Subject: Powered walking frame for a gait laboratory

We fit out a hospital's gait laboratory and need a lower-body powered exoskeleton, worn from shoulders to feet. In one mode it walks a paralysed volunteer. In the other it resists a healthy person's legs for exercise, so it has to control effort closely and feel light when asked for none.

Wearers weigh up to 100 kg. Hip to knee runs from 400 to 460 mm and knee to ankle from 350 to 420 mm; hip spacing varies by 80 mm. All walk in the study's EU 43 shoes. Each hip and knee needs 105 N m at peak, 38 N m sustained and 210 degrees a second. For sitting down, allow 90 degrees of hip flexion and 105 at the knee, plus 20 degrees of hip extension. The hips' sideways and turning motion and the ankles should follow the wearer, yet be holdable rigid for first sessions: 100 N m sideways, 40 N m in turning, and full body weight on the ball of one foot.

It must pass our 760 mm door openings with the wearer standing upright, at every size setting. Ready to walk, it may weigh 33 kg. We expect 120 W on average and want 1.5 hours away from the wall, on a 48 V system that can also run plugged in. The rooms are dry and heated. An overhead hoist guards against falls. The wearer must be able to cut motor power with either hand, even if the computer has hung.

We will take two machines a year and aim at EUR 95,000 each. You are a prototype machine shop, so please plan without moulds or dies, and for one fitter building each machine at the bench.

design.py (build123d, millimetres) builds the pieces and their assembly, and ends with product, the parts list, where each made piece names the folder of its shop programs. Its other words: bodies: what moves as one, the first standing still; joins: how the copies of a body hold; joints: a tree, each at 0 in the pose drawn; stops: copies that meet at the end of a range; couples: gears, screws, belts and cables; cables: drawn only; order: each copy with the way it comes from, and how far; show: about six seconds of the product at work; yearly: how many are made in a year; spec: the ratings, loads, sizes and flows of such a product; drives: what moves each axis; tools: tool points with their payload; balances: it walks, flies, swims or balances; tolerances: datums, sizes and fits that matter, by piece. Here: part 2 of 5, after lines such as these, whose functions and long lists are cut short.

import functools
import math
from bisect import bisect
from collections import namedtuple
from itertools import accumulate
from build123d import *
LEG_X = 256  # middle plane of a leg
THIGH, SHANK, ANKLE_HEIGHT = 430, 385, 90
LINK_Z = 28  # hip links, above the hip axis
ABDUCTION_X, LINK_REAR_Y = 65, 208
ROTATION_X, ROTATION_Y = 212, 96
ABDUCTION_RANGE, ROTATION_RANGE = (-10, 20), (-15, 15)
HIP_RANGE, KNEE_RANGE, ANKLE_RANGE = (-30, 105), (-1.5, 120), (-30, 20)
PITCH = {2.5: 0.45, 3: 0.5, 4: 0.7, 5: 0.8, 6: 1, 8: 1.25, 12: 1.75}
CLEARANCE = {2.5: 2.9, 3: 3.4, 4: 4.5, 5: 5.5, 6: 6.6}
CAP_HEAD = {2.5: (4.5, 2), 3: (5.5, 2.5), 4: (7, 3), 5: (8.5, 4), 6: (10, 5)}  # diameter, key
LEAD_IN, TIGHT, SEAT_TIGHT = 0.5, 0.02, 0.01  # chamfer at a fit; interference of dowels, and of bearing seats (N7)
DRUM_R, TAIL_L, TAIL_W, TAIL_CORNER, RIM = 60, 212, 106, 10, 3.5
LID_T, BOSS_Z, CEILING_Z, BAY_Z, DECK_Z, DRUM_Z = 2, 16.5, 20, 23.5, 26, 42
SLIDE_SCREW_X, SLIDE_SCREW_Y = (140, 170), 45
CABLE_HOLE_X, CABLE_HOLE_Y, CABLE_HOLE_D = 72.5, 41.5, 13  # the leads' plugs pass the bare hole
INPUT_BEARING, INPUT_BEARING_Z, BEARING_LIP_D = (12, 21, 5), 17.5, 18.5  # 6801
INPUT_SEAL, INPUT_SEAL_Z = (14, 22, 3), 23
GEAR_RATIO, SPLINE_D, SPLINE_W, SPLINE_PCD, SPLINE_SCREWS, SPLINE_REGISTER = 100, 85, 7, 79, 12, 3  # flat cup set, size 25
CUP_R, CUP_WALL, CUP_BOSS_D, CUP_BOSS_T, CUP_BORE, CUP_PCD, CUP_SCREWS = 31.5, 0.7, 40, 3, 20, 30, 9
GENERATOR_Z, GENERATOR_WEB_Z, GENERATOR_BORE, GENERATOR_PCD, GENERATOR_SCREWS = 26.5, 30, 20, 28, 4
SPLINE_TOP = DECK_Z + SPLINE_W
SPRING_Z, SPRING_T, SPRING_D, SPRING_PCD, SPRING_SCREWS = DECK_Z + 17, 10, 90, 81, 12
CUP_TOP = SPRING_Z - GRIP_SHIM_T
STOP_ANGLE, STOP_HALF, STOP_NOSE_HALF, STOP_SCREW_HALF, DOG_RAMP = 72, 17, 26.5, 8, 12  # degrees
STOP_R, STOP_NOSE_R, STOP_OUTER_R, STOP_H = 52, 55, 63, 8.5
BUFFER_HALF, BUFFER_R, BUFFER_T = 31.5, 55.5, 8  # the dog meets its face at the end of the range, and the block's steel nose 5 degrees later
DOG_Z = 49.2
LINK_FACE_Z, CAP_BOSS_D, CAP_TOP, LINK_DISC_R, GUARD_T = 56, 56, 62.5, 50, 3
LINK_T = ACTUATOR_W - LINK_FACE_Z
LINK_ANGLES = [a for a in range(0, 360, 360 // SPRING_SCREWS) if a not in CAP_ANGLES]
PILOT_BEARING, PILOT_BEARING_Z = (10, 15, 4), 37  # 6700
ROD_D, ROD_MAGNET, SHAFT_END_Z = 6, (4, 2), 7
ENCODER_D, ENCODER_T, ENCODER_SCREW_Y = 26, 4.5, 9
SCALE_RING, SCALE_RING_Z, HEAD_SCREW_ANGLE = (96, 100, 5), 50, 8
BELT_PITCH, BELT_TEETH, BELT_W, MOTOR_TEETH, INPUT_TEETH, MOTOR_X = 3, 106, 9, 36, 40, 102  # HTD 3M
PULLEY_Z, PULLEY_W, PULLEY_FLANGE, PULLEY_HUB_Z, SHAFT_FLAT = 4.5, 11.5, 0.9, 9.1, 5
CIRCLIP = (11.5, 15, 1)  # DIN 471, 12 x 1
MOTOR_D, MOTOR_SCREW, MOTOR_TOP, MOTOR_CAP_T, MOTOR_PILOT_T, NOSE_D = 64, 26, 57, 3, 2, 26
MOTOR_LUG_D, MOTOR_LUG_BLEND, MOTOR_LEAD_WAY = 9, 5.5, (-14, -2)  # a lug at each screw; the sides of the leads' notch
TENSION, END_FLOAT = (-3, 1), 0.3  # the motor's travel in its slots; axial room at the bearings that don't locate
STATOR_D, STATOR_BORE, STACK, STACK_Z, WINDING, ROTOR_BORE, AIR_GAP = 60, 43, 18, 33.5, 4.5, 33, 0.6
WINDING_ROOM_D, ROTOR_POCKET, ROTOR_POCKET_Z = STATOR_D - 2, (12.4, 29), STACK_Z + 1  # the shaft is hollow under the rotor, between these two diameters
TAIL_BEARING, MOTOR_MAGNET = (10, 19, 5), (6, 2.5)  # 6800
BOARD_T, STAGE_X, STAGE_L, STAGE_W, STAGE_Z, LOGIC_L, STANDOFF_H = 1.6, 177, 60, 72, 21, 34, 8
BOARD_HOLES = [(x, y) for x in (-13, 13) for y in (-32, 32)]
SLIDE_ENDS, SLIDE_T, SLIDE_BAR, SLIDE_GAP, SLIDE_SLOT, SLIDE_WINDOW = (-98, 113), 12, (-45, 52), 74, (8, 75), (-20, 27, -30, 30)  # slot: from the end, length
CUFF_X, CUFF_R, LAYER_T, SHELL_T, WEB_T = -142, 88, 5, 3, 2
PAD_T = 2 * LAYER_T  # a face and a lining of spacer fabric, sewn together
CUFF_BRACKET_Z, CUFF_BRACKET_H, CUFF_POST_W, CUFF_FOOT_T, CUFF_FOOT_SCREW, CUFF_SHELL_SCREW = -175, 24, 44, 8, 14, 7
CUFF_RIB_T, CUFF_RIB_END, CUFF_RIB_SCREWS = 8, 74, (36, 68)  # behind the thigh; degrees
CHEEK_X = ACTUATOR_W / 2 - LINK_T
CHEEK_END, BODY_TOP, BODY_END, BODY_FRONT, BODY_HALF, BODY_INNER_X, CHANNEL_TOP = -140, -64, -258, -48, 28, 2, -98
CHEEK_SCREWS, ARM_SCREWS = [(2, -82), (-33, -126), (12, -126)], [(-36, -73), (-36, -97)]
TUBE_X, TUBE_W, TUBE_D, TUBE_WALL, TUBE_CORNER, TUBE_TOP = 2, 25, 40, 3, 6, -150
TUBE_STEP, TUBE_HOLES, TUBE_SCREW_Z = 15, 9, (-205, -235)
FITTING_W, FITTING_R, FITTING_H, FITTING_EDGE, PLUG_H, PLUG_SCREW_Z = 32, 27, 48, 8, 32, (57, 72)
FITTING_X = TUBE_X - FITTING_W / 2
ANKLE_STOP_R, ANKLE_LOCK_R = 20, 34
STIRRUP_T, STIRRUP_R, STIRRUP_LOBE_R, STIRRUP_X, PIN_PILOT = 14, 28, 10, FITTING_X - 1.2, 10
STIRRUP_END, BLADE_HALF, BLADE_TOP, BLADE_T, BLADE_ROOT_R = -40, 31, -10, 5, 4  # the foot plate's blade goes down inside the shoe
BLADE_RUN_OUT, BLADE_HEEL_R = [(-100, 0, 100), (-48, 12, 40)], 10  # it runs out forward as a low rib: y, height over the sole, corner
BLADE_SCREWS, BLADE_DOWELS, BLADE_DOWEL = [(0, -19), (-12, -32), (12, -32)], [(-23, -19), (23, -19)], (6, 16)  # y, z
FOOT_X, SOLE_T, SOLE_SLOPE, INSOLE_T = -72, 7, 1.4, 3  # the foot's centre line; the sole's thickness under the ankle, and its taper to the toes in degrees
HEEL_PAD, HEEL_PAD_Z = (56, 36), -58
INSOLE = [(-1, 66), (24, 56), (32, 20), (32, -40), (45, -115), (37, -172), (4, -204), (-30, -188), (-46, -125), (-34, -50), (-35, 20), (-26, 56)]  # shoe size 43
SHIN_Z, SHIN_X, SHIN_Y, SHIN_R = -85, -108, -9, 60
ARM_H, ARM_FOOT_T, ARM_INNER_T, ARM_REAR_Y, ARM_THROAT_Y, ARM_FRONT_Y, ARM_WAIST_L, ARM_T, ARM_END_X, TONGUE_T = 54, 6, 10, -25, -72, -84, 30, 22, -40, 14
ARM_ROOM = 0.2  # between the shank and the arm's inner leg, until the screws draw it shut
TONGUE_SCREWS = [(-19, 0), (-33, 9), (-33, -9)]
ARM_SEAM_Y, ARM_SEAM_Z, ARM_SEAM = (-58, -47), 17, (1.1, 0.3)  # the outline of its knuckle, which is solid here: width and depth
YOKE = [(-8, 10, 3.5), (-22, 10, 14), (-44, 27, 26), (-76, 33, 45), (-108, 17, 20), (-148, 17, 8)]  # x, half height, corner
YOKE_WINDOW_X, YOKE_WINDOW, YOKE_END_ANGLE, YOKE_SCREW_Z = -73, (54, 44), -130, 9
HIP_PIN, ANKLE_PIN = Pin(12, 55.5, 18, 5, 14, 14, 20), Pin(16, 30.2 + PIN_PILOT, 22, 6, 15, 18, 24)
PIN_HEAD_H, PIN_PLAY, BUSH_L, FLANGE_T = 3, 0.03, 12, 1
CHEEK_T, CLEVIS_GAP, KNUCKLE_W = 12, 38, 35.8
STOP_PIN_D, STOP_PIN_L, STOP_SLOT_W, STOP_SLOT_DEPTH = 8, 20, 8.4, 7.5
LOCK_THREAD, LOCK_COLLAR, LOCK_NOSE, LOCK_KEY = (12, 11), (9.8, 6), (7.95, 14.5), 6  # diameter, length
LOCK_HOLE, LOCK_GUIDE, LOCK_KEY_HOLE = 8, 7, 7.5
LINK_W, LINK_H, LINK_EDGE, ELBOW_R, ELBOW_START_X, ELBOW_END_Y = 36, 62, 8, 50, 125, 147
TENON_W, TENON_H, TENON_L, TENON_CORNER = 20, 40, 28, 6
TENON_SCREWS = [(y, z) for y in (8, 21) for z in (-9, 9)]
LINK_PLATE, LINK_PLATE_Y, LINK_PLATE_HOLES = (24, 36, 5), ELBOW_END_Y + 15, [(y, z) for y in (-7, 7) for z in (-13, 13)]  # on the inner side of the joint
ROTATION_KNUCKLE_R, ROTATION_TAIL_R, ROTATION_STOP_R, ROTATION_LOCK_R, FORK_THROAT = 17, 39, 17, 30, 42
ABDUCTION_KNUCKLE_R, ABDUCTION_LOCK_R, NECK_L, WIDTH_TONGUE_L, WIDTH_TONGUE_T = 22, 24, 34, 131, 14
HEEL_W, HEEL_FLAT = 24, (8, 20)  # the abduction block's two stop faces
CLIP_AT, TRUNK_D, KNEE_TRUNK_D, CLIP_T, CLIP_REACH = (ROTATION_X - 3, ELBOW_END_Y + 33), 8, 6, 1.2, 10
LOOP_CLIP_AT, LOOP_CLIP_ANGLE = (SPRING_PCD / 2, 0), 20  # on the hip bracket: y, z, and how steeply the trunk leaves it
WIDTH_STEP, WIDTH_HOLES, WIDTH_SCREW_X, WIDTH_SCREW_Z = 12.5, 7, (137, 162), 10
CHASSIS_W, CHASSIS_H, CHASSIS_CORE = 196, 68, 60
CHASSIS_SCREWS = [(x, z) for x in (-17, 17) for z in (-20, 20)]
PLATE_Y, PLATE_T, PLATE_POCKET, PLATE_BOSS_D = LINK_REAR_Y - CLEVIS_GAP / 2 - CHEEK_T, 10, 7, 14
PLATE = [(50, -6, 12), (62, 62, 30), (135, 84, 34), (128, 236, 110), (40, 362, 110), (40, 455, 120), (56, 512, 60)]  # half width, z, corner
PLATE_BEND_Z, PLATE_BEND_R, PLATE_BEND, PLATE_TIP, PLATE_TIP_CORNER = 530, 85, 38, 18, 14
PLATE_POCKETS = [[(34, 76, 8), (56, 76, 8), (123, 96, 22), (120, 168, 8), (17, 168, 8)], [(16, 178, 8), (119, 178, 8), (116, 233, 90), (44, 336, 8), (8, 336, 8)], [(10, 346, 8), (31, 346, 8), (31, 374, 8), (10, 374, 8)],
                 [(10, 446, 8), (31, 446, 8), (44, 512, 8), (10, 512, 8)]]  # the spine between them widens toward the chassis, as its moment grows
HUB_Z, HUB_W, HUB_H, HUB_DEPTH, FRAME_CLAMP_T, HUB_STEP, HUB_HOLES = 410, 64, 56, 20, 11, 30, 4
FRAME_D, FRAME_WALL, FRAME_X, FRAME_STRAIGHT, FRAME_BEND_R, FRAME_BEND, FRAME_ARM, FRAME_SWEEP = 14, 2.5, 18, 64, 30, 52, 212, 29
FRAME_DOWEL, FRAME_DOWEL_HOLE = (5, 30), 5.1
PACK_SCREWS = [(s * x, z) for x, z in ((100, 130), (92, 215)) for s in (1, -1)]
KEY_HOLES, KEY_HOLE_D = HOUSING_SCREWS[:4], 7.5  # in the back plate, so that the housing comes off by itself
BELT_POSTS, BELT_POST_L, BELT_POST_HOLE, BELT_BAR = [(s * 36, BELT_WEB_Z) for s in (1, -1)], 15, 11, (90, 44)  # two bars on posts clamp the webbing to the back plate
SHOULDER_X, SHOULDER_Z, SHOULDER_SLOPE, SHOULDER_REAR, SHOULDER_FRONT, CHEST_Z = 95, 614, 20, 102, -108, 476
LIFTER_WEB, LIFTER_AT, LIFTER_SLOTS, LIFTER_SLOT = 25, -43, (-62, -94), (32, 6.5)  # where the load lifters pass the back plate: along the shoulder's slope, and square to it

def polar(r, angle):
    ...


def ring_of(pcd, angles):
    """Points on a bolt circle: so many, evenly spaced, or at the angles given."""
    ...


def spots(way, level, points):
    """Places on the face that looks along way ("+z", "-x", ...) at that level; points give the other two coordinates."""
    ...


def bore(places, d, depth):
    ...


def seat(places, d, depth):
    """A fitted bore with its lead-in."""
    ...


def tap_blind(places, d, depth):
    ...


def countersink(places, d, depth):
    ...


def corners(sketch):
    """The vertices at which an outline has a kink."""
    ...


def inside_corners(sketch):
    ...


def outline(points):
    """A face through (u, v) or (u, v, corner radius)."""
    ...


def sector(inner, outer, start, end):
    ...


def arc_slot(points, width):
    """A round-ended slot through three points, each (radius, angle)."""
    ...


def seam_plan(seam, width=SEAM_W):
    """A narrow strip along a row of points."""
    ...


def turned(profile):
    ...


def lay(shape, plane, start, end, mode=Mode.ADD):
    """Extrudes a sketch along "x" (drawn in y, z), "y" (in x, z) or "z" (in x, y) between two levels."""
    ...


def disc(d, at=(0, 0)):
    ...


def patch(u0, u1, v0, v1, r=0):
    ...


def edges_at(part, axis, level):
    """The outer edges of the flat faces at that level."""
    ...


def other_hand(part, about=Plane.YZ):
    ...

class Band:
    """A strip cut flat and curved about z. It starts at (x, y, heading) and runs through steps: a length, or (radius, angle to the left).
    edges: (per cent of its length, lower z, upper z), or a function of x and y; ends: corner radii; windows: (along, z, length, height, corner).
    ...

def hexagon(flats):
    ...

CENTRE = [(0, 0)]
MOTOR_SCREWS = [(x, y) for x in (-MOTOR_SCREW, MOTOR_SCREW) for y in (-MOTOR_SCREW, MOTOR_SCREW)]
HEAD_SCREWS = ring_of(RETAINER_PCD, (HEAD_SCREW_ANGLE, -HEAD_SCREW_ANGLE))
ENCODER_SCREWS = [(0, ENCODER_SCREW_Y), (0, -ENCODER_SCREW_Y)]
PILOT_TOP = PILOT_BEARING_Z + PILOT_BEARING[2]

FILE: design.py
JOURNAL_R, JOURNAL_TOP = INPUT_BEARING[0] / 2, INPUT_BEARING_Z + INPUT_BEARING[2]
PULLEY_END = [(JOURNAL_R, SHAFT_END_Z, 0.3), (JOURNAL_R, PULLEY_HUB_Z - 1.1), (CIRCLIP[0] / 2, PULLEY_HUB_Z - 1.1), (CIRCLIP[0] / 2, PULLEY_HUB_Z), (JOURNAL_R, PULLEY_HUB_Z), (JOURNAL_R, JOURNAL_TOP), (INPUT_SEAL[0] / 2, JOURNAL_TOP, 0.3)]
INPUT_SHAFT = [(3.25, SHAFT_END_Z), *PULLEY_END, (INPUT_SEAL[0] / 2, GENERATOR_Z), (17.5, GENERATOR_Z), (17.5, GENERATOR_WEB_Z), (GENERATOR_BORE / 2 - 0.01, GENERATOR_WEB_Z), (GENERATOR_BORE / 2 - 0.01, SPLINE_TOP, 0.3),
               (5.7, SPLINE_TOP), (5.7, PILOT_BEARING_Z), (PILOT_BEARING[0] / 2, PILOT_BEARING_Z), (PILOT_BEARING[0] / 2, PILOT_TOP, 0.3), (3.25, PILOT_TOP)]
TAIL_BEARING_Z, MOTOR_SHAFT_TOP = MOTOR_TOP - TAIL_BEARING[2], MOTOR_TOP + MOTOR_CAP_T - 0.5
MOTOR_SHAFT = [(0, SHAFT_END_Z), *PULLEY_END, (INPUT_SEAL[0] / 2, STACK_Z - 2), (18, STACK_Z - 2), (18, STACK_Z), (ROTOR_BORE / 2 - 0.02, STACK_Z), (ROTOR_BORE / 2 - 0.02, TAIL_BEARING_Z - END_FLOAT, LEAD_IN),
               (TAIL_BEARING[0] / 2, TAIL_BEARING_Z - END_FLOAT), (TAIL_BEARING[0] / 2, MOTOR_SHAFT_TOP, 0.3), (MOTOR_MAGNET[0] / 2 + 0.025, MOTOR_SHAFT_TOP),
               (MOTOR_MAGNET[0] / 2 + 0.025, MOTOR_SHAFT_TOP - MOTOR_MAGNET[1]), (0, MOTOR_SHAFT_TOP - MOTOR_MAGNET[1])]


def pulley_flat():
    lay(patch(SHAFT_FLAT, 2 * JOURNAL_R, -JOURNAL_R, JOURNAL_R), "z", SHAFT_END_Z, INPUT_BEARING_Z - 0.5, Mode.SUBTRACT)


def make_input_shaft():
    """Not magnetic, like its circlip: it spins round the gear encoder's magnet, and must not drag its field."""
    with BuildPart() as shaft:
        turned(INPUT_SHAFT)
        pulley_flat()
        bore(spots("+z", GENERATOR_WEB_Z, ring_of(GENERATOR_PCD, GENERATOR_SCREWS)), 3, GENERATOR_WEB_Z - GENERATOR_Z)
    return shaft.part


def make_motor_shaft():
    """Not magnetic, so that the encoder's magnet in its end keeps its field."""
    with BuildPart() as shaft:
        turned(MOTOR_SHAFT)
        pulley_flat()
        lay(disc(ROTOR_POCKET[1]) - disc(ROTOR_POCKET[0]), "z", ROTOR_POCKET_Z, TAIL_BEARING_Z, Mode.SUBTRACT)
    return shaft.part


def motor_plan():
    with BuildSketch() as plan:
        Circle(MOTOR_D / 2)
        for angle in (45, -45):
            SlotCenterToCenter(2 * math.hypot(MOTOR_SCREW, MOTOR_SCREW), MOTOR_LUG_D, rotation=angle)
        fillet(corners(plan), MOTOR_LUG_BLEND)
    return plan.sketch


def motor_lead_way():
    lay(patch(*MOTOR_LEAD_WAY, STATOR_D / 2 - 6, MOTOR_D), "z", STACK_Z + STACK, MOTOR_TOP, Mode.SUBTRACT)


def make_motor_housing():
    with BuildPart() as can:
        lay(motor_plan(), "z", DECK_Z, MOTOR_TOP)
        lay(disc(NOSE_D), "z", BOSS_Z, DECK_Z)
        chamfer(edges_at(can, Axis.Z, BOSS_Z), LEAD_IN)
        floor = STACK_Z - WINDING - 1
        seat(spots("+z", MOTOR_TOP, CENTRE), STATOR_D + 0.05, MOTOR_TOP - STACK_Z)
        bore(spots("+z", MOTOR_TOP, CENTRE), WINDING_ROOM_D, MOTOR_TOP - floor)
        seat(spots("+z", floor, CENTRE), INPUT_BEARING[1] - SEAT_TIGHT, floor - INPUT_BEARING_Z)
        bore(spots("+z", floor, CENTRE), BEARING_LIP_D, floor)
        motor_lead_way()
        tap_blind(spots("+z", MOTOR_TOP, MOTOR_SCREWS), 3, 8)
        tap_blind(spots("-z", DECK_Z, MOTOR_SCREWS), 4, 10.5)
    return can.part


def make_motor_cap():
    with BuildPart() as cap:
        top = MOTOR_TOP + MOTOR_CAP_T
        lay(motor_plan(), "z", MOTOR_TOP, top)
        lay(disc(STATOR_D), "z", MOTOR_TOP - MOTOR_PILOT_T, MOTOR_TOP)
        chamfer(edges_at(cap, Axis.Z, MOTOR_TOP - MOTOR_PILOT_T), LEAD_IN)
        lay(disc(WINDING_ROOM_D) - disc(STATOR_BORE), "z", MOTOR_TOP - MOTOR_PILOT_T, MOTOR_TOP, Mode.SUBTRACT)  # room for the end winding
        motor_lead_way()
        lay(disc(NOSE_D), "z", TAIL_BEARING_Z, MOTOR_TOP)
        seat(spots("-z", TAIL_BEARING_Z, CENTRE), TAIL_BEARING[1] - SEAT_TIGHT, TAIL_BEARING[2])
        bore(spots("+z", top, CENTRE), 15, MOTOR_CAP_T)
        countersink(spots("+z", top, MOTOR_SCREWS), 3, MOTOR_CAP_T)
        bore(spots("+z", top, [(0, s * 2 * ENCODER_SCREW_Y) for s in (1, -1)]), 2.5, MOTOR_CAP_T + MOTOR_PILOT_T)
    return cap.part


def make_stator():
    with BuildPart() as stator:
        turned([(STATOR_BORE / 2, 0), (STATOR_D / 2, 0), (STATOR_D / 2, STACK), (STATOR_BORE / 2, STACK)])
        with Locations((0, 0, STACK / 2)), PolarLocations(STATOR_BORE / 2, 18):
            Box(2.4, 1.2, STACK, mode=Mode.SUBTRACT)
        inner, outer = STATOR_BORE / 2 + 1.3, STATOR_D / 2 - 1.8
        turned([(inner, -WINDING, 1.2), (outer, -WINDING, 1.2), (outer, STACK + WINDING, 1.2), (inner, STACK + WINDING, 1.2)])  # end windings
    return stator.part


def make_grommet(way):
    with BuildPart() as grommet:
        r, lip, wall = CABLE_HOLE_D / 2, CABLE_HOLE_D / 2 + 1.2, DECK_Z - CEILING_Z
        turned([(way / 2, -wall - 1), (lip, -wall - 1, 0.4), (lip, -wall), (r, -wall), (r, 0), (lip, 0), (lip, 1, 0.4), (way / 2, 1)])
        lay(patch(0, lip, -0.1, 0.1), "z", -wall - 1, 1, Mode.SUBTRACT)  # slit, to go over a lead that has its plug
    return grommet.part


def make_circular_spline():
    with BuildPart() as ring:
        turned([(CUP_R + 0.3, 0), (SPLINE_D / 2, 0, 0.4), (SPLINE_D / 2, SPLINE_W, 0.4), (CUP_R + 0.3, SPLINE_W)])
        bore(spots("+z", SPLINE_W, ring_of(SPLINE_PCD, SPLINE_SCREWS)), 3, SPLINE_W)
    return ring.part


def make_flexspline():
    with BuildPart() as cup:
        floor = CUP_TOP - 1
        turned([(CUP_R - CUP_WALL, GENERATOR_Z), (CUP_R, GENERATOR_Z), (CUP_R, floor, 1.5), (CUP_BOSS_D / 2, floor), (CUP_BOSS_D / 2, CUP_TOP), (CUP_BORE / 2, CUP_TOP), (CUP_BORE / 2, CUP_TOP - CUP_BOSS_T),
                (CUP_BOSS_D / 2, CUP_TOP - CUP_BOSS_T), (CUP_BOSS_D / 2, floor - CUP_WALL), (CUP_R - CUP_WALL, floor - CUP_WALL, 1.1)])
        bore(spots("+z", CUP_TOP, ring_of(CUP_PCD, CUP_SCREWS)), CLEARANCE[5], CUP_BOSS_T)
    return cup.part


def make_wave_generator():
    with BuildPart() as plug:
        r = CUP_R - CUP_WALL - 0.2
        turned([(GENERATOR_BORE / 2, GENERATOR_WEB_Z), (19, GENERATOR_WEB_Z), (19, GENERATOR_Z), (r, GENERATOR_Z), (r, SPLINE_TOP, 0.3), (r - 2, SPLINE_TOP), (r - 2, SPLINE_TOP - 1), (r - 6, SPLINE_TOP - 1),
                (r - 6, SPLINE_TOP), (GENERATOR_BORE / 2, SPLINE_TOP)])
        countersink(spots("+z", SPLINE_TOP, ring_of(GENERATOR_PCD, GENERATOR_SCREWS)), 3, SPLINE_TOP - GENERATOR_WEB_Z)
    return plug.part


def pitch_radius(teeth):
    return teeth * BELT_PITCH / (2 * math.pi)


def make_pulley(teeth):
    tip = pitch_radius(teeth) - 0.38
    groove = [(0, -1.1), (-0.9, -0.8), (-1.28, -0.35), (-1.28, 0.35), (-0.9, 0.8), (0, 1.1)]
    with BuildPart() as pulley:
        lay(outline([polar(tip + dr, 360 * k / teeth + math.degrees(u / tip)) for k in range(teeth) for dr, u in groove]), "z", PULLEY_Z, PULLEY_Z + PULLEY_W)
        for z in (PULLEY_Z, PULLEY_Z + PULLEY_W - PULLEY_FLANGE):
            lay(disc(2 * tip + 3), "z", z, z + PULLEY_FLANGE)
        lay(disc(14.5), "z", PULLEY_Z + PULLEY_W, INPUT_BEARING_Z)
        bore(spots("-z", PULLEY_Z, CENTRE), ENCODER_D + 2, PULLEY_HUB_Z - PULLEY_Z)
        lay(disc(2 * JOURNAL_R + 0.02) & patch(-20, SHAFT_FLAT + 0.02, -20, 20), "z", PULLEY_Z, INPUT_BEARING_Z, Mode.SUBTRACT)
        bore(spots("+z", INPUT_BEARING_Z, CENTRE), 2 * JOURNAL_R + 0.02, 0.6)
    return pulley.part


def make_timing_belt():
    big, small = pitch_radius(INPUT_TEETH), pitch_radius(MOTOR_TEETH)
    lean = math.degrees(math.asin((big - small) / MOTOR_X))
    half = Band((-big, 0, -90), [(big, 90 + lean), MOTOR_X * math.cos(math.radians(lean)), (small, 90 - lean)], 0, None)
    step = 2 * half.length / BELT_TEETH

    def at(s, out):
        s %= 2 * half.length
        x, y, a = half.pose(min(s, 2 * half.length - s))
        return x + out * math.sin(a), (y - out * math.cos(a)) * (1 if s < half.length else -1)

    with BuildSketch() as loop:
        with BuildLine():
            a, b = at(half.runs[0][0], 0.8), at(half.length - half.runs[2][0], 0.8)
            Line(a, b)
            ThreePointArc(b, at(half.length, 0.8), (b[0], -b[1]))
            Line((b[0], -b[1]), (a[0], -a[1]))
            ThreePointArc((a[0], -a[1]), at(0, 0.8), a)
        make_face()
        add(outline([at(k * step + u, out) for k in range(BELT_TEETH) for u, out in ((-1, -0.37), (-0.45, -1.5), (0.45, -1.5), (1, -0.37))]), mode=Mode.SUBTRACT)
    with BuildPart() as belt:
        lay(loop.sketch, "z", -BELT_W / 2, BELT_W / 2)
    return belt.part


def make_circlip():
    with BuildPart() as clip:
        lay(sector(CIRCLIP[0] / 2, CIRCLIP[1] / 2, 14, 346), "z", 0, CIRCLIP[2])
    return clip.part


def make_gear_encoder():
    with BuildPart() as module:
        lay(disc(ENCODER_D), "z", 0, ENCODER_T)
        bore(spots("+z", ENCODER_T, ENCODER_SCREWS), 3, ENCODER_T)
    return module.part


def make_motor_encoder():
    with BuildPart() as module:
        lay(disc(ENCODER_D), "z", 0, ENCODER_T)
        lay(patch(-4, 4, -2 * ENCODER_SCREW_Y - 4, 2 * ENCODER_SCREW_Y + 4, 3), "z", 0, 1.5)
        bore(spots("+z", 1.5, [(2 * x, 2 * y) for x, y in ENCODER_SCREWS]), CLEARANCE[2.5], 1.5)
    return module.part

def make_read_head():
    with BuildPart() as head:
        lay(sector(SCALE_RING[1] / 2 + 0.3, DRUM_R + 1, -1.6 * HEAD_SCREW_ANGLE, 1.6 * HEAD_SCREW_ANGLE), "z", 0, 8)
        bore(spots("+z", 8, HEAD_SCREWS), CLEARANCE[2.5], 8)
        bore(spots("+z", 8, HEAD_SCREWS), 5, 4)
    return head.part


def make_board(length, width, holes):
    with BuildPart() as board:
        lay(patch(-length / 2, length / 2, -width / 2, width / 2, 3), "z", 0, BOARD_T)
        bore(spots("+z", BOARD_T, holes), 3.2, BOARD_T)
    return board.part


def make_power_stage():
    return make_board(STAGE_L, STAGE_W, BOARD_HOLES)


def make_logic_card():
    return make_board(LOGIC_L, STAGE_W, BOARD_HOLES)


def make_pad(length, width, t, corner=3, holes=()):
    """Flat pads, straps and hook-and-loop patches. holes: (x, diameter)."""
    with BuildPart() as pad:
        lay(patch(-length / 2, length / 2, -width / 2, width / 2, corner), "z", 0, t)
        for x, d in holes:
            bore(spots("+z", t, [(x, 0)]), d, t)
    return pad.part


def link_end(side, face_x, way, travel, dog_angle):
    """A link's plate where it meets an actuator: pilot bore, bolt circle, the dog that runs between the stops, and a rim that covers them."""
    half = 180 - STOP_ANGLE - BUFFER_HALF - (travel[1] - travel[0]) / 2
    back = face_x + way * LINK_T
    first, last = dog_angle - half, dog_angle + half
    with BuildSketch() as plate:
        Circle(LINK_DISC_R)
        add(side)
        add(sector(LINK_DISC_R - 8, STOP_OUTER_R, first, last))
        fillet(inside_corners(plate), 4.5)
    with BuildSketch() as guard:
        Circle(DRUM_R)
        add(side)
        add(sector(STOP_R, STOP_OUTER_R, first, last))
        add(outline([polar(DRUM_R - 1, first - DOG_RAMP), polar(STOP_OUTER_R, first), polar(STOP_R, dog_angle), polar(STOP_OUTER_R, last), polar(DRUM_R - 1, last + DOG_RAMP), (0, 0)]))
        fillet(inside_corners(guard), 4.5)
    with BuildPart() as end:
        lay(plate.sketch, "x", face_x, back)
        lay(guard.sketch, "x", face_x, face_x + way * GUARD_T)
        lay(sector(STOP_R, STOP_OUTER_R, first, last), "x", face_x - way * (LINK_FACE_Z - DOG_Z), face_x)
        seat(spots("-x" if way > 0 else "+x", face_x, CENTRE), CAP_BOSS_D, LINK_T)
        countersink(spots("+x" if way > 0 else "-x", back, ring_of(SPRING_PCD, LINK_ANGLES)), 4, LINK_T)
    return end.part


# ---- Thigh
SLIDE_SLOTS = [(end - math.copysign(SLIDE_SLOT[0] + SLIDE_SLOT[1] / 2, end), s * SLIDE_SCREW_Y) for end in SLIDE_ENDS for s in (1, -1)]
CUFF_FOOT_SCREWS = [(s * CUFF_FOOT_SCREW, 0) for s in (1, -1)]
CUFF_SHELL_SCREWS = [(0, s * CUFF_SHELL_SCREW) for s in (1, -1)]
SHELL_R = CUFF_R + (PAD_T + SHELL_T) / 2
RIB_R = SHELL_R + SHELL_T / 2


def rib_spots(r):
    """Where the screws of the cuff's rib stand, looking in at the thigh."""
    return [Pos(CUFF_X, 0, 0) * Rot(0, 0, a) * spots("-x", r, CENTRE)[0] for a in CUFF_RIB_SCREWS]


def make_thigh_slide():
    """An H that straddles both motors. With its screws slackened, its slots set the thigh from 388 to 475."""
    with BuildSketch() as slots:
        with Locations(*SLIDE_SLOTS):
            SlotCenterToCenter(SLIDE_SLOT[1], CLEARANCE[6])
    with BuildPart() as slide:
        lay(patch(*SLIDE_ENDS, -TAIL_W / 2, TAIL_W / 2, 6), "z", 0, SLIDE_T)
        for end in SLIDE_BAR:
            lay(patch(end, math.copysign(THIGH, end), -SLIDE_GAP / 2, SLIDE_GAP / 2, 10), "z", 0, SLIDE_T, Mode.SUBTRACT)
        lay(patch(*SLIDE_WINDOW, 8), "z", 0, SLIDE_T, Mode.SUBTRACT)
        lay(slots.sketch, "z", 0, SLIDE_T, Mode.SUBTRACT)
        bore(spots("+z", SLIDE_T, [(THIGH / 2 + CUFF_BRACKET_Z, y) for y, _ in CUFF_FOOT_SCREWS]), 5, SLIDE_T)
    return slide.part


def make_cuff_bracket():
    """A post, and a rib that backs the shell behind the thigh."""
    foot, nose = -SLIDE_T / 2 - CUFF_FOOT_T, CUFF_X + RIB_R
    with BuildSketch() as plan:
        add(patch(nose - 6, -SLIDE_T / 2, -CUFF_POST_W / 2, CUFF_POST_W / 2))
        add(Pos(CUFF_X, 0) * sector(RIB_R - 1, RIB_R + CUFF_RIB_T, 0, CUFF_RIB_END))
        add(disc(2 * RIB_R, (CUFF_X, 0)), mode=Mode.SUBTRACT)
        fillet(inside_corners(plan), 8)
    with BuildPart() as bracket:
        lay(plan.sketch, "z", -CUFF_BRACKET_H / 2, CUFF_BRACKET_H / 2)
        bore(spots("-x", nose - 6, CUFF_FOOT_SCREWS), CAP_HEAD[5][0] + 1, foot - nose + 6)
        bore(spots("-x", foot, CUFF_FOOT_SCREWS), CLEARANCE[5], CUFF_FOOT_T)
        tap_blind(spots("-x", nose - 1, CUFF_SHELL_SCREWS), 4, 12)
        bore(rib_spots(RIB_R - 1), 4, CUFF_RIB_T + 2)
    return bracket.part


# ---- Shank and foot
TUBE_ROW = [TUBE_TOP - 10 - k * TUBE_STEP for k in range(TUBE_HOLES)]
TUBE_END = FITTING_H - SHANK
CHEEK_DOWEL = [(-10, -108)]
ANKLE_STOP = polar(ANKLE_STOP_R, 90 + sum(ANKLE_RANGE) / 2)
ANKLE_LOCK = (0, ANKLE_LOCK_R)
BLADE_X = STIRRUP_X - STIRRUP_T - BLADE_T
SOLE_TOP = Pos(0, 0, SOLE_T - ANKLE_HEIGHT) * Rot(SOLE_SLOPE, 0, 0)


@functools.cache
def make_left_knee_cheek():
    side = outline([(-40, -10), (BODY_FRONT, BODY_TOP, 30), (BODY_FRONT, CHEEK_END, 8), (BODY_HALF, CHEEK_END, 8), (BODY_HALF, -95, 60), (20, -62, 40), (40, -10)])
    with BuildPart() as cheek:
        add(link_end(side, CHEEK_X, 1, KNEE_RANGE, -90 - sum(KNEE_RANGE) / 2))
        countersink(spots("+x", CHEEK_X + LINK_T, CHEEK_SCREWS), 6, LINK_T)
        bore(spots("+x", CHEEK_X + LINK_T, ARM_SCREWS), CLEARANCE[6], LINK_T)
        bore(spots("+x", CHEEK_X + LINK_T, CHEEK_DOWEL), 5, LINK_T)
    return cheek.part


def make_right_knee_cheek():
    return other_hand(make_left_knee_cheek())


@functools.cache
def make_left_shank_body():
    with BuildPart() as body:
        lay(outline([(BODY_FRONT, BODY_TOP, 8), (BODY_FRONT, CHEEK_END, 30), (-BODY_HALF, CHEEK_END - 40, 60), (-BODY_HALF, BODY_END, 4), (BODY_HALF, BODY_END, 4), (BODY_HALF, -88, 20), (-4, BODY_TOP, 20)]),
            "x", BODY_INNER_X, CHEEK_X)
        lay(patch(-TUBE_D / 2 - 0.15, TUBE_D / 2 + 0.15, BODY_END - 20, CHANNEL_TOP, 8), "x", BODY_INNER_X, TUBE_X + TUBE_W / 2, Mode.SUBTRACT)
        tap_blind(spots("+x", CHEEK_X, CHEEK_SCREWS[:2]), 6, 14)
        bore(spots("+x", CHEEK_X, ARM_SCREWS), CLEARANCE[6], CHEEK_X - BODY_INNER_X)
        bore(spots("+x", CHEEK_X, CHEEK_SCREWS[2:]), 6, CHEEK_X - TUBE_X)
        bore(spots("+x", CHEEK_X, CHEEK_DOWEL), 5 - TIGHT, CHEEK_X - TUBE_X)
        bore(spots("+x", CHEEK_X, [(0, z) for z in TUBE_SCREW_Z]), 6, CHEEK_X - TUBE_X)
    return body.part


def make_right_shank_body():
    return other_hand(make_left_shank_body())


def make_ankle_tube():
    """Its row of holes sets the shank from 340 to 430."""
    with BuildPart() as tube:
        lay(patch(-TUBE_W / 2, TUBE_W / 2, -TUBE_D / 2, TUBE_D / 2, TUBE_CORNER), "z", TUBE_END, TUBE_TOP)
        lay(patch(TUBE_WALL - TUBE_W / 2, TUBE_W / 2 - TUBE_WALL, TUBE_WALL - TUBE_D / 2, TUBE_D / 2 - TUBE_WALL, TUBE_CORNER - TUBE_WALL), "z", TUBE_END, TUBE_TOP, Mode.SUBTRACT)
        bore(spots("+x", TUBE_W / 2, [(0, z) for z in TUBE_ROW]), CLEARANCE[6], TUBE_W / 2)
        bore(spots("-x", -TUBE_W / 2, [(0, z) for z in TUBE_ROW]), CAP_HEAD[6][0] + 0.5, TUBE_W / 2)  # the screws' heads pass this wall
        bore(spots("+x", TUBE_W / 2, [(0, z - SHANK) for z in PLUG_SCREW_Z]), CLEARANCE[5], TUBE_W)
    return tube.part


def stop_slot(radius, middle, travel):
    half = (travel[1] - travel[0]) / 2 - math.degrees((STOP_SLOT_W - STOP_PIN_D) / 2 / radius)
    return arc_slot([(radius, middle + k * half) for k in (-1, 0, 1)], STOP_SLOT_W)


def lock_seat(places, width):
    """Through a knuckle: the lock screw's thread, the seat of its collar, and the guide of its nose."""
    d = LOCK_THREAD[0]
    bore(places, d, width - LOCK_GUIDE - LOCK_COLLAR[1] / 2)
    bore(places, d - PITCH[d], width - LOCK_GUIDE)
    bore(places, LOCK_HOLE, width)


def make_ankle_fitting():
    with BuildSketch() as side:
        with BuildLine():
            Polyline((-FITTING_R, 0), (-FITTING_R, FITTING_H), (FITTING_R, FITTING_H), (FITTING_R, 0))
            ThreePointArc((FITTING_R, 0), (0, -FITTING_R), (-FITTING_R, 0))
        make_face()
    with BuildPart() as fitting:
        outer, play = FITTING_X + FITTING_W, TUBE_WALL + 0.15
        lay(side.sketch, "x", FITTING_X, outer)
        fillet([e for e in edges_at(fitting, Axis.X, outer) if e.center().Z < FITTING_H - 1], FITTING_EDGE)
        fillet([e for e in edges_at(fitting, Axis.X, FITTING_X) if e.center().Z < FITTING_H - 1], 4)
        lay(patch(TUBE_X - TUBE_W / 2 + play, TUBE_X + TUBE_W / 2 - play, play - TUBE_D / 2, TUBE_D / 2 - play, 4), "z", FITTING_H, FITTING_H + PLUG_H)
        chamfer(edges_at(fitting, Axis.Z, FITTING_H + PLUG_H), 1)
        bore(spots("+x", outer, CENTRE), ANKLE_PIN.flange + 2, PIN_HEAD_H + FLANGE_T)
        seat(spots("+x", outer - PIN_HEAD_H - FLANGE_T, CENTRE), ANKLE_PIN.bush, FITTING_W)
        seat(spots("-x", FITTING_X, CENTRE), ANKLE_PIN.bush, BUSH_L)
        lay(stop_slot(ANKLE_STOP_R, 90, ANKLE_RANGE), "x", FITTING_X, FITTING_X + STOP_SLOT_DEPTH, Mode.SUBTRACT)
        lock_seat(spots("+x", outer, [ANKLE_LOCK]), FITTING_W)
        bore(spots("+x", outer, [(0, z) for z in PLUG_SCREW_Z]), 5, FITTING_W)
    return fitting.part


@functools.cache
def make_left_stirrup():
    """Carries the ankle pin, and has the foot plate's blade screwed and dowelled to its inner face."""
    with BuildSketch() as side:
        Circle(STIRRUP_R)
        add(disc(2 * STIRRUP_LOBE_R, ANKLE_LOCK))
        add(outline([(24, 0), (BLADE_HALF, BLADE_TOP - 4, 16), (BLADE_HALF, STIRRUP_END, 14), (-BLADE_HALF, STIRRUP_END, 14), (-BLADE_HALF, BLADE_TOP - 4, 16), (-24, 0)]))
        fillet(corners(side), 12)
    inner = STIRRUP_X - STIRRUP_T
    with BuildPart() as stirrup:
        lay(side.sketch, "x", inner, STIRRUP_X)
        seat(spots("+x", STIRRUP_X, CENTRE), ANKLE_PIN.d, PIN_PILOT)
        countersink(spots("-x", inner, CENTRE), ANKLE_PIN.thread, STIRRUP_T)
        bore(spots("+x", STIRRUP_X, [ANKLE_STOP]), STOP_PIN_D - TIGHT, STIRRUP_T)
        bore(spots("+x", STIRRUP_X, [ANKLE_LOCK]), LOCK_HOLE, STIRRUP_T)
        bore(spots("+x", STIRRUP_X, BLADE_DOWELS), BLADE_DOWEL[0] - TIGHT, STIRRUP_T)
        bore(spots("+x", STIRRUP_X, BLADE_SCREWS), 6, STIRRUP_T)
    return stirrup.part


def make_right_stirrup():
    return other_hand(make_left_stirrup())


def sole_plan():
    with BuildSketch() as sole:
        with BuildLine():
            Spline(*[(FOOT_X + x, y) for x, y in INSOLE], periodic=True)
        make_face()
    return sole.sketch


def on_sole(y):
    """The height of the sole's upper face."""
    return SOLE_T - ANKLE_HEIGHT + y * math.tan(math.radians(SOLE_SLOPE))


@functools.cache
def make_left_foot_plate():  # inside the shoe
    """Sole and blade in one piece, with no hole where they bend: a wedge under the whole foot, thickest at the heel.
    Under 1,040 N on the ball of the foot, which is 135 N m at the locked ankle, its rib is pressed with 300 MPa and its underside pulled with 180 MPa."""
    outer, toe, heel = BLADE_X + BLADE_T, -220, 80
    with BuildSketch() as plan:
        add(sole_plan())
        add(outline([(FOOT_X, -110), (outer, -110), (outer, 46, 16), (-50, 58), (FOOT_X, 58)]))
        fillet(inside_corners(plan), 10)
    side = outline([(toe, -ANKLE_HEIGHT), (toe, on_sole(toe)), *[(y, on_sole(y) + h, r) for y, h, r in BLADE_RUN_OUT], (-BLADE_HALF, STIRRUP_END, 30), (-BLADE_HALF, BLADE_TOP, 6),
                    (BLADE_HALF, BLADE_TOP, 6), (BLADE_HALF, on_sole(BLADE_HALF), BLADE_HEEL_R), (heel, on_sole(heel)), (heel, -ANKLE_HEIGHT)])
    section = outline([(0, -2 * SOLE_T), (0, 0), (outer, 0), (outer, ANKLE_HEIGHT), (BLADE_X, ANKLE_HEIGHT), (BLADE_X, 0, BLADE_ROOT_R), (2 * FOOT_X, 0), (2 * FOOT_X, -2 * SOLE_T)])
    with BuildPart() as plate:
        extrude(SOLE_TOP * (Plane.XZ * section), amount=SHANK, both=True)
        lay(side, "x", 2 * FOOT_X, 0, Mode.INTERSECT)
        lay(plan.sketch, "z", -ANKLE_HEIGHT, 0, Mode.INTERSECT)
        countersink(spots("-x", BLADE_X, BLADE_SCREWS), 6, BLADE_T)
        bore(spots("-x", BLADE_X, BLADE_DOWELS), BLADE_DOWEL[0], BLADE_T)
    return plate.part


def make_right_foot_plate():
    return other_hand(make_left_foot_plate())


@functools.cache
def make_left_insole():  # a cushion, borne all over by the foot plate
    with BuildSketch() as plan:
        add(sole_plan())
        add(patch(BLADE_X - BLADE_ROOT_R, 0, BLADE_RUN_OUT[0][0] - 14, ANKLE_HEIGHT, 8), mode=Mode.SUBTRACT)
    with BuildPart() as insole:
        lay(plan.sketch, "z", 0, INSOLE_T)
    return insole.part


def make_heel_pad():  # on the blade
    return make_pad(*HEEL_PAD, INSOLE_T, 8)


def make_right_insole():
    return other_hand(make_left_insole())


def yoke_front(play=0.0):
    top = [(x + play, h + play, r) for x, h, r in YOKE]
    return outline(top + [(x, -h, r) for x, h, r in top[::-1]])


def make_shin_arm():
    """Straddles the front of the shank, bolted through both its legs, and takes the yoke's tongue in a pocket."""
    outer, inner, rear = CHEEK_X + LINK_T, BODY_INNER_X - ARM_ROOM, ARM_FRONT_Y + ARM_T
    screws = [(y, z - SHIN_Z) for y, z in ARM_SCREWS]
    with BuildPart() as arm:
        lay(outline([(outer, ARM_REAR_Y), (outer, ARM_THROAT_Y, 16), (inner, ARM_THROAT_Y, 6.5), (inner, ARM_REAR_Y), (BODY_INNER_X - ARM_INNER_T, ARM_REAR_Y), (BODY_INNER_X - ARM_INNER_T, rear, 6.5),
                     (ARM_END_X, rear), (ARM_END_X, ARM_FRONT_Y), (outer + ARM_FOOT_T, ARM_FRONT_Y, 24), (outer + ARM_FOOT_T, ARM_REAR_Y)]), "z", -ARM_H / 2, ARM_H / 2)
        for s in (1, -1):  # waist
            lay(outline([(22, s * (ARM_H / 2 + 1)), (-14, s * (ARM_H / 2 - 7), 60), (ARM_END_X - 4, s * (ARM_H / 2 + 1))]), "y", ARM_FRONT_Y, ARM_FRONT_Y + ARM_WAIST_L, Mode.SUBTRACT)
        lay(yoke_front(0.1), "y", ARM_FRONT_Y, ARM_FRONT_Y + TONGUE_T, Mode.SUBTRACT)
        seam = [(ARM_SEAM_Y[0], ARM_H), (ARM_SEAM_Y[0], ARM_SEAM_Z), (ARM_SEAM_Y[1], ARM_SEAM_Z)]
        lay(seam_plan(seam + [(y, -z) for y, z in seam[::-1]], ARM_SEAM[0]), "x", outer + ARM_FOOT_T - ARM_SEAM[1], outer + ARM_FOOT_T, Mode.SUBTRACT)
        countersink(spots("+x", outer + ARM_FOOT_T, screws), 6, ARM_FOOT_T)
        bore(spots("+x", inner, screws), 6, ARM_INNER_T)
        bore(spots("+y", rear, TONGUE_SCREWS), CLEARANCE[5], ARM_T - TONGUE_T)
    return arm.part


YOKE_R = SHIN_R + PAD_T / 2 + SHELL_T
YOKE_SCREWS = [(SHIN_X, s * YOKE_SCREW_Z) for s in (1, -1)]


def make_shin_yoke():
    with BuildSketch() as plan:
        step = ARM_END_X - 0.2
        add(outline([(0, ARM_FRONT_Y), (0, ARM_FRONT_Y + TONGUE_T), (step, ARM_FRONT_Y + TONGUE_T), (step, ARM_FRONT_Y + ARM_T), (SHIN_X, ARM_FRONT_Y + ARM_T), (SHIN_X, ARM_FRONT_Y)]))
        add(Pos(SHIN_X, SHIN_Y) * sector(YOKE_R, SHIN_Y - ARM_FRONT_Y, YOKE_END_ANGLE, -90))
        add(disc(2 * YOKE_R, (SHIN_X, SHIN_Y)), mode=Mode.SUBTRACT)
    with BuildSketch() as window:
        with Locations((YOKE_WINDOW_X, 0)):
            Ellipse(YOKE_WINDOW[0] / 2, YOKE_WINDOW[1] / 2)
    with BuildPart() as yoke:
        lay(plan.sketch, "z", -ARM_H, ARM_H)
        lay(yoke_front(), "y", ARM_FRONT_Y, 0, Mode.INTERSECT)
        lay(window.sketch, "y", ARM_FRONT_Y, 0, Mode.SUBTRACT)
        tap_blind(spots("+y", ARM_FRONT_Y + TONGUE_T, TONGUE_SCREWS), 5, 9.5)
        bore(spots("-y", ARM_FRONT_Y, YOKE_SCREWS), 4, ARM_T)
    return yoke.part


# ---- Hip links and chassis
def pin_profile(pin, stock=0.0):
    """stock is left on the shank, for grinding."""
    r = (pin.d - PIN_PLAY) / 2 + stock
    return [(0, -pin.length), (r, -pin.length, LEAD_IN + stock), (r, 0), (pin.head / 2, 0), (pin.head / 2, PIN_HEAD_H, LEAD_IN), (0, PIN_HEAD_H)]


def make_pivot_pin(pin, stock):
    """Hardened and ground. It stands full size in a blind bore, where a screw draws it to the floor."""
    with BuildPart() as pivot:
        turned(pin_profile(pin, stock))
        lay(patch(-pin.head, pin.head, -1.1, 1.1), "z", PIN_HEAD_H / 2, PIN_HEAD_H, Mode.SUBTRACT)
        tap_blind(spots("-z", -pin.length, CENTRE), pin.thread, pin.thread_l)
    return pivot.part


def make_hip_pin(stock=0.0):
    """Bears on 8 mm of each cheek: 70 MPa with the abduction locked against 100 N m."""
    return make_pivot_pin(HIP_PIN, stock)


def make_ankle_pin(stock=0.0):
    return make_pivot_pin(ANKLE_PIN, stock)


LOCK_STEPS = [-z for z in accumulate(length for _, length in (LOCK_THREAD, LOCK_COLLAR, LOCK_NOSE))]
LOCK_SCREW = [(0, LOCK_STEPS[2]), (LOCK_NOSE[0] / 2, LOCK_STEPS[2], 1), (LOCK_NOSE[0] / 2, LOCK_STEPS[1]), (LOCK_COLLAR[0] / 2, LOCK_STEPS[1]), (LOCK_COLLAR[0] / 2, LOCK_STEPS[0]),
              (LOCK_THREAD[0] / 2, LOCK_STEPS[0] + 1), (LOCK_THREAD[0] / 2, 0, 1), (0, 0)]


def make_lock_screw():
    """Locked, its nose bends with 360 MPa under the abduction's 100 N m, and no more under the ankle's 135 N m."""
    with BuildPart() as screw:
        turned(LOCK_SCREW)
        bore(spots("+z", 0, CENTRE), LOCK_KEY, LOCK_KEY + 2)  # room for the broach's chips
        lay(hexagon(LOCK_KEY + 0.05), "z", -LOCK_KEY, 0, Mode.SUBTRACT)
    return screw.part


def pin_seat(places):
    """Through a clevis: the head's recess, the fitted bore that ends in the far cheek, and the countersink of the pin's screw."""
    across = CLEVIS_GAP + 2 * CHEEK_T
    bore(places, HIP_PIN.head + 0.5, PIN_HEAD_H + 0.2)
    bore(places, HIP_PIN.d, PIN_HEAD_H + HIP_PIN.length)
    countersink([p * Pos(0, 0, -across) * Rot(180, 0, 0) for p in places], HIP_PIN.thread, CHEEK_T)


KNUCKLE = (ROTATION_X - LEG_X, ROTATION_Y)
ROTATION_LOCK, ABDUCTION_LOCK = (KNUCKLE[0], KNUCKLE[1] + ROTATION_LOCK_R), (ABDUCTION_LOCK_R, 0)


@functools.cache
def make_left_hip_bracket():
    face, low, high = -CHEEK_X, LINK_Z - KNUCKLE_W / 2, LINK_Z + KNUCKLE_W / 2
    side = outline([(34, high), (72, high), (72, low), (66, low, 6), (36, -30), (0, 0)])
    with BuildSketch() as plan:
        x, y, r = *KNUCKLE, ROTATION_KNUCKLE_R
        add(outline([(face, 46), (face, 74), (x + r, y - 8, 20), (x + r, y + 40), (x - r, y + 40), (x - r, y - 8, 20), (face - LINK_T, 50, 10), (face - LINK_T, 46)]))
        add(patch(x - 30, x + 30, y, y + 50) - disc(2 * ROTATION_TAIL_R, KNUCKLE), mode=Mode.SUBTRACT)
    with BuildPart() as bracket:
        add(link_end(side, face, -1, HIP_RANGE, 90 - sum(HIP_RANGE) / 2))
        lay(plan.sketch, "z", low, high)
        seat(spots("+z", high, [KNUCKLE]), HIP_PIN.bush, KNUCKLE_W)
        seat(spots("-z", low, [KNUCKLE]), HIP_PIN.bush, BUSH_L)
        lay(Pos(KNUCKLE) * stop_slot(ROTATION_STOP_R, 90, ROTATION_RANGE), "z", high - STOP_SLOT_DEPTH, high, Mode.SUBTRACT)
        lock_seat(spots("+z", high, [ROTATION_LOCK]), KNUCKLE_W)
        bore(spots("-x", face - LINK_T, [LOOP_CLIP_AT]), 4, LINK_T)
    return bracket.part


def make_right_hip_bracket():
    return other_hand(make_left_hip_bracket())


FORK_L = ELBOW_END_Y - ROTATION_Y


def make_rotation_fork():
    with BuildSketch() as plan:
        Circle(LINK_W / 2)
        add(patch(-LINK_W / 2, LINK_W / 2, 0, FORK_L))
    with BuildPart() as fork:
        lay(plan.sketch, "z", -LINK_H / 2, LINK_H / 2)
        fillet([e for z in (-LINK_H / 2, LINK_H / 2) for e in edges_at(fork, Axis.Z, z) if e.center().Y < FORK_L - 1], LINK_EDGE)
        lay(patch(-LINK_W, FORK_THROAT, -CLEVIS_GAP / 2, CLEVIS_GAP / 2, 5.5), "x", -LINK_W, LINK_W, Mode.SUBTRACT)
        lay(patch(-TENON_W / 2 + 0.03, TENON_W / 2 - 0.03, -TENON_H / 2 + 0.03, TENON_H / 2 - 0.03, TENON_CORNER), "y", FORK_L, FORK_L + TENON_L)
        chamfer(edges_at(fork, Axis.Y, FORK_L + TENON_L), 1)
        pin_seat(spots("+z", LINK_H / 2, CENTRE))
        bore(spots("+z", LINK_H / 2, [(0, ROTATION_STOP_R)]), STOP_PIN_D - TIGHT, CHEEK_T)
        bore(spots("+z", LINK_H / 2, [(0, ROTATION_LOCK_R)]), LOCK_KEY_HOLE, CHEEK_T)
        bore(spots("-z", -LINK_H / 2, [(0, ROTATION_LOCK_R)]), LOCK_HOLE, CHEEK_T)
        bore(spots("+x", TENON_W / 2, [(FORK_L + y, z) for y, z in TENON_SCREWS]), 5, TENON_W)
    return fork.part


WIDTH_SCREWS = [(x, s * WIDTH_SCREW_Z) for x in WIDTH_SCREW_X for s in (1, -1)]
LINK_BACK_Y, LINK_SIDE_X = LINK_REAR_Y + LINK_W / 2, ROTATION_X + LINK_W / 2
LINK_PLATE_SCREWS = spots("-x", LINK_SIDE_X - LINK_W, [(LINK_PLATE_Y + y, z) for y, z in LINK_PLATE_HOLES])


def make_hip_elbow():
    with BuildPart() as elbow:
        lay(outline([(ELBOW_START_X, LINK_BACK_Y), (LINK_SIDE_X, LINK_BACK_Y, ELBOW_R), (LINK_SIDE_X, ELBOW_END_Y), (LINK_SIDE_X - LINK_W, ELBOW_END_Y),
                     (LINK_SIDE_X - LINK_W, LINK_BACK_Y - LINK_W, ELBOW_R - LINK_W), (ELBOW_START_X, LINK_BACK_Y - LINK_W)]), "z", -LINK_H / 2, LINK_H / 2)
        fillet([e for z in (-LINK_H / 2, LINK_H / 2) for e in edges_at(elbow, Axis.Z, z) if e.center().X > ELBOW_START_X + 1 and e.center().Y > ELBOW_END_Y + 1], LINK_EDGE)
        lay(patch(0, LINK_SIDE_X, -TENON_H / 2 - 0.05, TENON_H / 2 + 0.05), "y", LINK_BACK_Y - WIDTH_TONGUE_T, LINK_BACK_Y, Mode.SUBTRACT)
        lay(patch(ROTATION_X - TENON_W / 2, ROTATION_X + TENON_W / 2, -TENON_H / 2, TENON_H / 2, TENON_CORNER), "y", ELBOW_END_Y, ELBOW_END_Y + TENON_L + 1, Mode.SUBTRACT)
        bore(spots("+y", LINK_BACK_Y - WIDTH_TONGUE_T, WIDTH_SCREWS), 6, LINK_W - WIDTH_TONGUE_T)
        countersink(spots("+x", LINK_SIDE_X, [(ELBOW_END_Y + y, z) for y, z in TENON_SCREWS]), 5, LINK_W / 2)
        for way, s in (("+z", 1), ("-z", -1)):  # for the cable clip of a left and of a right leg
            tap_blind(spots(way, s * LINK_H / 2, [CLIP_AT]), 4, 8)
        bore(LINK_PLATE_SCREWS, 3, (LINK_W - TENON_W) / 2)
    return elbow.part


def make_link_plate():
    with BuildPart() as plate:
        add(make_pad(*LINK_PLATE, 4))
        bore(spots("+z", LINK_PLATE[2], LINK_PLATE_HOLES), CLEARANCE[3], LINK_PLATE[2])
    return plate.part

@functools.cache
def make_left_abduction_block():
    """The row of holes in its tongue sets the hip 25 in or out. At each end of the range a flat of its heel meets the chassis."""
    with BuildSketch() as face:
        Circle(ABDUCTION_KNUCKLE_R)
        add(patch(0, WIDTH_TONGUE_L, -TENON_H / 2, TENON_H / 2, 6))
        fillet(corners(face), 10)
    flat = lambda end, along: tuple(Vector(CHASSIS_CORE / 2 - ABDUCTION_X, math.copysign(along, end)).rotate(Axis.Z, -end))[:2]
    low, high = ([flat(end, along) for along in HEEL_FLAT] for end in ABDUCTION_RANGE)
    tangent = lambda p, s: polar(ABDUCTION_KNUCKLE_R, math.degrees(math.atan2(p[1], p[0]) - s * math.acos(ABDUCTION_KNUCKLE_R / math.hypot(*p))))
    with BuildPart() as block:
        lay(face.sketch, "y", -KNUCKLE_W / 2, KNUCKLE_W / 2)
        lay(outline([tangent(high[1], 1), *high[::-1], *low, tangent(low[1], -1)]), "y", -HEEL_W / 2, HEEL_W / 2)
        lay(patch(NECK_L, 2 * WIDTH_TONGUE_L, -LINK_H, LINK_H), "y", -KNUCKLE_W / 2, LINK_W / 2 - WIDTH_TONGUE_T, Mode.SUBTRACT)
        seat(spots("+y", KNUCKLE_W / 2, CENTRE), HIP_PIN.bush, KNUCKLE_W)
        seat(spots("-y", -KNUCKLE_W / 2, CENTRE), HIP_PIN.bush, BUSH_L)
        lock_seat(spots("+y", KNUCKLE_W / 2, [ABDUCTION_LOCK]), KNUCKLE_W)
        row = [(WIDTH_SCREW_X[0] - ABDUCTION_X + (k - 2) * WIDTH_STEP, s * WIDTH_SCREW_Z) for k in range(WIDTH_HOLES) for s in (1, -1)]
        bore(spots("+y", KNUCKLE_W / 2, row), CLEARANCE[6], WIDTH_TONGUE_T)
    return block.part


def make_right_abduction_block():
    return other_hand(make_left_abduction_block())


CHASSIS_HALF_Y = CLEVIS_GAP / 2 + CHEEK_T
CHASSIS_PINS = [(s * ABDUCTION_X, 0) for s in (1, -1)]
CHASSIS_LOCKS = [(s * (ABDUCTION_X + ABDUCTION_LOCK_R), 0) for s in (1, -1)]


def make_chassis():
    with BuildPart() as chassis:
        lay(patch(-CHASSIS_W / 2, CHASSIS_W / 2, -CHASSIS_H / 2, CHASSIS_H / 2, 30), "y", -CHASSIS_HALF_Y, CHASSIS_HALF_Y)
        for s in (1, -1):
            lay(patch(s * CHASSIS_CORE / 2, s * CHASSIS_W, -CLEVIS_GAP / 2, CLEVIS_GAP / 2, 6.5), "z", -CHASSIS_H, CHASSIS_H, Mode.SUBTRACT)
        lay(patch(-22, 22, -26, 26, 9), "y", -6, CHASSIS_HALF_Y, Mode.SUBTRACT)  # lightening
        pin_seat(spots("+y", CHASSIS_HALF_Y, CHASSIS_PINS))
        bore(spots("+y", CHASSIS_HALF_Y, CHASSIS_LOCKS), LOCK_KEY_HOLE, CHEEK_T)
        bore(spots("-y", -CHASSIS_HALF_Y, CHASSIS_LOCKS), LOCK_HOLE, CHEEK_T)
        tap_blind(spots("-y", -CHASSIS_HALF_Y, CHASSIS_SCREWS), 6, 17)
    return chassis.part


# ---- Back plate and frame
PLATE_FRONT = PLATE_Y - PLATE_T
HUB_SCREWS = [(0, s * HUB_STEP / 2) for s in (1, -1)]
FRAME_DOWELS = [(s * FRAME_X, 0) for s in (1, -1)]  # keep the tubes from turning in the clamp
TUBE_DOWEL = [Rot(0, 0, FRAME_SWEEP) * spots("+y", FRAME_D / 2, CENTRE)[0]]
HUB_ROW = [(0, HUB_Z + (k - (HUB_HOLES - 1) / 2) * HUB_STEP) for k in range(HUB_HOLES)]
PLATE_SCREWS = [(x, LINK_Z + z) for x, z in CHASSIS_SCREWS]


SHOULDER = Pos(SHOULDER_X, 0, SHOULDER_Z) * Rot(0, SHOULDER_SLOPE, 0) * Plane.YZ.location  # x to the rear, y up, z outward along the shoulder


def lifter_slots():
    with BuildSketch() as slots:
        for side in (1, -1):
            for height in LIFTER_SLOTS:
                at = (SHOULDER * Pos(0, height, LIFTER_AT)).position
                with Locations((side * at.X, at.Z)):
                    SlotOverall(*LIFTER_SLOT, rotation=-side * SHOULDER_SLOPE)
    return slots.sketch


def plate_outline(top, corner=0):
    side = [*PLATE, (PLATE[-1][0], top, corner)]
    return outline(side + [(-p[0], *p[1:]) for p in side[::-1]])


def make_back_plate():
    """The load lifters loop through the slots in its tip, and bring it the 400 N with which both hips straighten the trunk. The edges of its outline and slots are broken on both faces."""
    half = PLATE[-1][0]
    with BuildPart() as plate:
        lay(plate_outline(PLATE_BEND_Z), "y", PLATE_FRONT, PLATE_Y)
        lay(Pos(PLATE_Y + PLATE_BEND_R, PLATE_BEND_Z) * sector(PLATE_BEND_R, PLATE_BEND_R + PLATE_T, 180 - PLATE_BEND, 180), "x", -half, half)
        y, z = polar(PLATE_BEND_R, 180 - PLATE_BEND)
        tip = Plane((0, PLATE_Y + PLATE_BEND_R + y, PLATE_BEND_Z + z), x_dir=(1, 0, 0), z_dir=(0, y, z))
        extrude(tip * outline([(-half, 0), (half, 0), (half, PLATE_TIP, PLATE_TIP_CORNER), (-half, PLATE_TIP, PLATE_TIP_CORNER)]), amount=PLATE_T)
        for pocket in PLATE_POCKETS:  # lightening
            for s in (1, -1):
                lay(outline([(s * x, z, r) for x, z, r in pocket]), "y", PLATE_Y - PLATE_POCKET, PLATE_Y, Mode.SUBTRACT)
        for point in PACK_SCREWS:
            lay(disc(PLATE_BOSS_D, point), "y", PLATE_FRONT, PLATE_Y)
        countersink(spots("-y", PLATE_FRONT, PLATE_SCREWS), 6, PLATE_T)
        bore(spots("-y", PLATE_FRONT, PACK_SCREWS), CLEARANCE[5], PLATE_T)
        bore(spots("-y", PLATE_FRONT, HUB_ROW), 6, PLATE_T)
        bore(spots("-y", PLATE_FRONT, BELT_POSTS), 5, PLATE_T)
        bore(spots("-y", PLATE_FRONT, KEY_HOLES), KEY_HOLE_D, PLATE_T)
        lay(lifter_slots(), "y", PLATE_FRONT, PLATE_Y + PLATE_BEND_R, Mode.SUBTRACT)
    return plate.part


def make_frame_jaw(start, end, dowel_hole):
    with BuildPart() as jaw:
        lay(patch(-HUB_W / 2, HUB_W / 2, -HUB_H / 2, HUB_H / 2, 6), "y", start, end)
        for s in (1, -1):
            lay(disc(FRAME_D, (s * FRAME_X, 0)), "z", -HUB_H, HUB_H, Mode.SUBTRACT)
        bore(spots("+y", HUB_DEPTH, HUB_SCREWS), CLEARANCE[6], HUB_DEPTH + FRAME_CLAMP_T)
        bore(spots("+y", HUB_DEPTH, FRAME_DOWELS), dowel_hole, HUB_DEPTH + FRAME_CLAMP_T)
    return jaw.part


def make_frame_hub():
    return make_frame_jaw(0, HUB_DEPTH, FRAME_DOWEL[0] - TIGHT)


def make_frame_clamp():
    return make_frame_jaw(-FRAME_CLAMP_T, -1, FRAME_DOWEL_HOLE)


FRAME_REACH = FRAME_BEND_R * (1 - math.cos(math.radians(FRAME_BEND))) + FRAME_ARM * math.sin(math.radians(FRAME_BEND))
FRAME_RISE = FRAME_STRAIGHT / 2 + FRAME_BEND_R * math.sin(math.radians(FRAME_BEND)) + FRAME_ARM * math.cos(math.radians(FRAME_BEND))


def make_frame_tube():
    knee = FRAME_STRAIGHT / 2 + FRAME_BEND_R * math.tan(math.radians(FRAME_BEND / 2))
    with BuildPart() as tube:
        with BuildLine() as path:
            FilletPolyline((FRAME_REACH, 0, -FRAME_RISE), (0, 0, -knee), (0, 0, knee), (FRAME_REACH, 0, FRAME_RISE), radius=FRAME_BEND_R)
        with BuildSketch(Plane(path.wire() @ 0, z_dir=path.wire() % 0)):
            Circle(FRAME_D / 2)
            Circle(FRAME_D / 2 - FRAME_WALL, mode=Mode.SUBTRACT)
        sweep(path=path.wire())
        bore(TUBE_DOWEL, FRAME_DOWEL_HOLE, FRAME_D)
    return tube.part


PLUG_R = FRAME_D / 2 - FRAME_WALL - 0.05
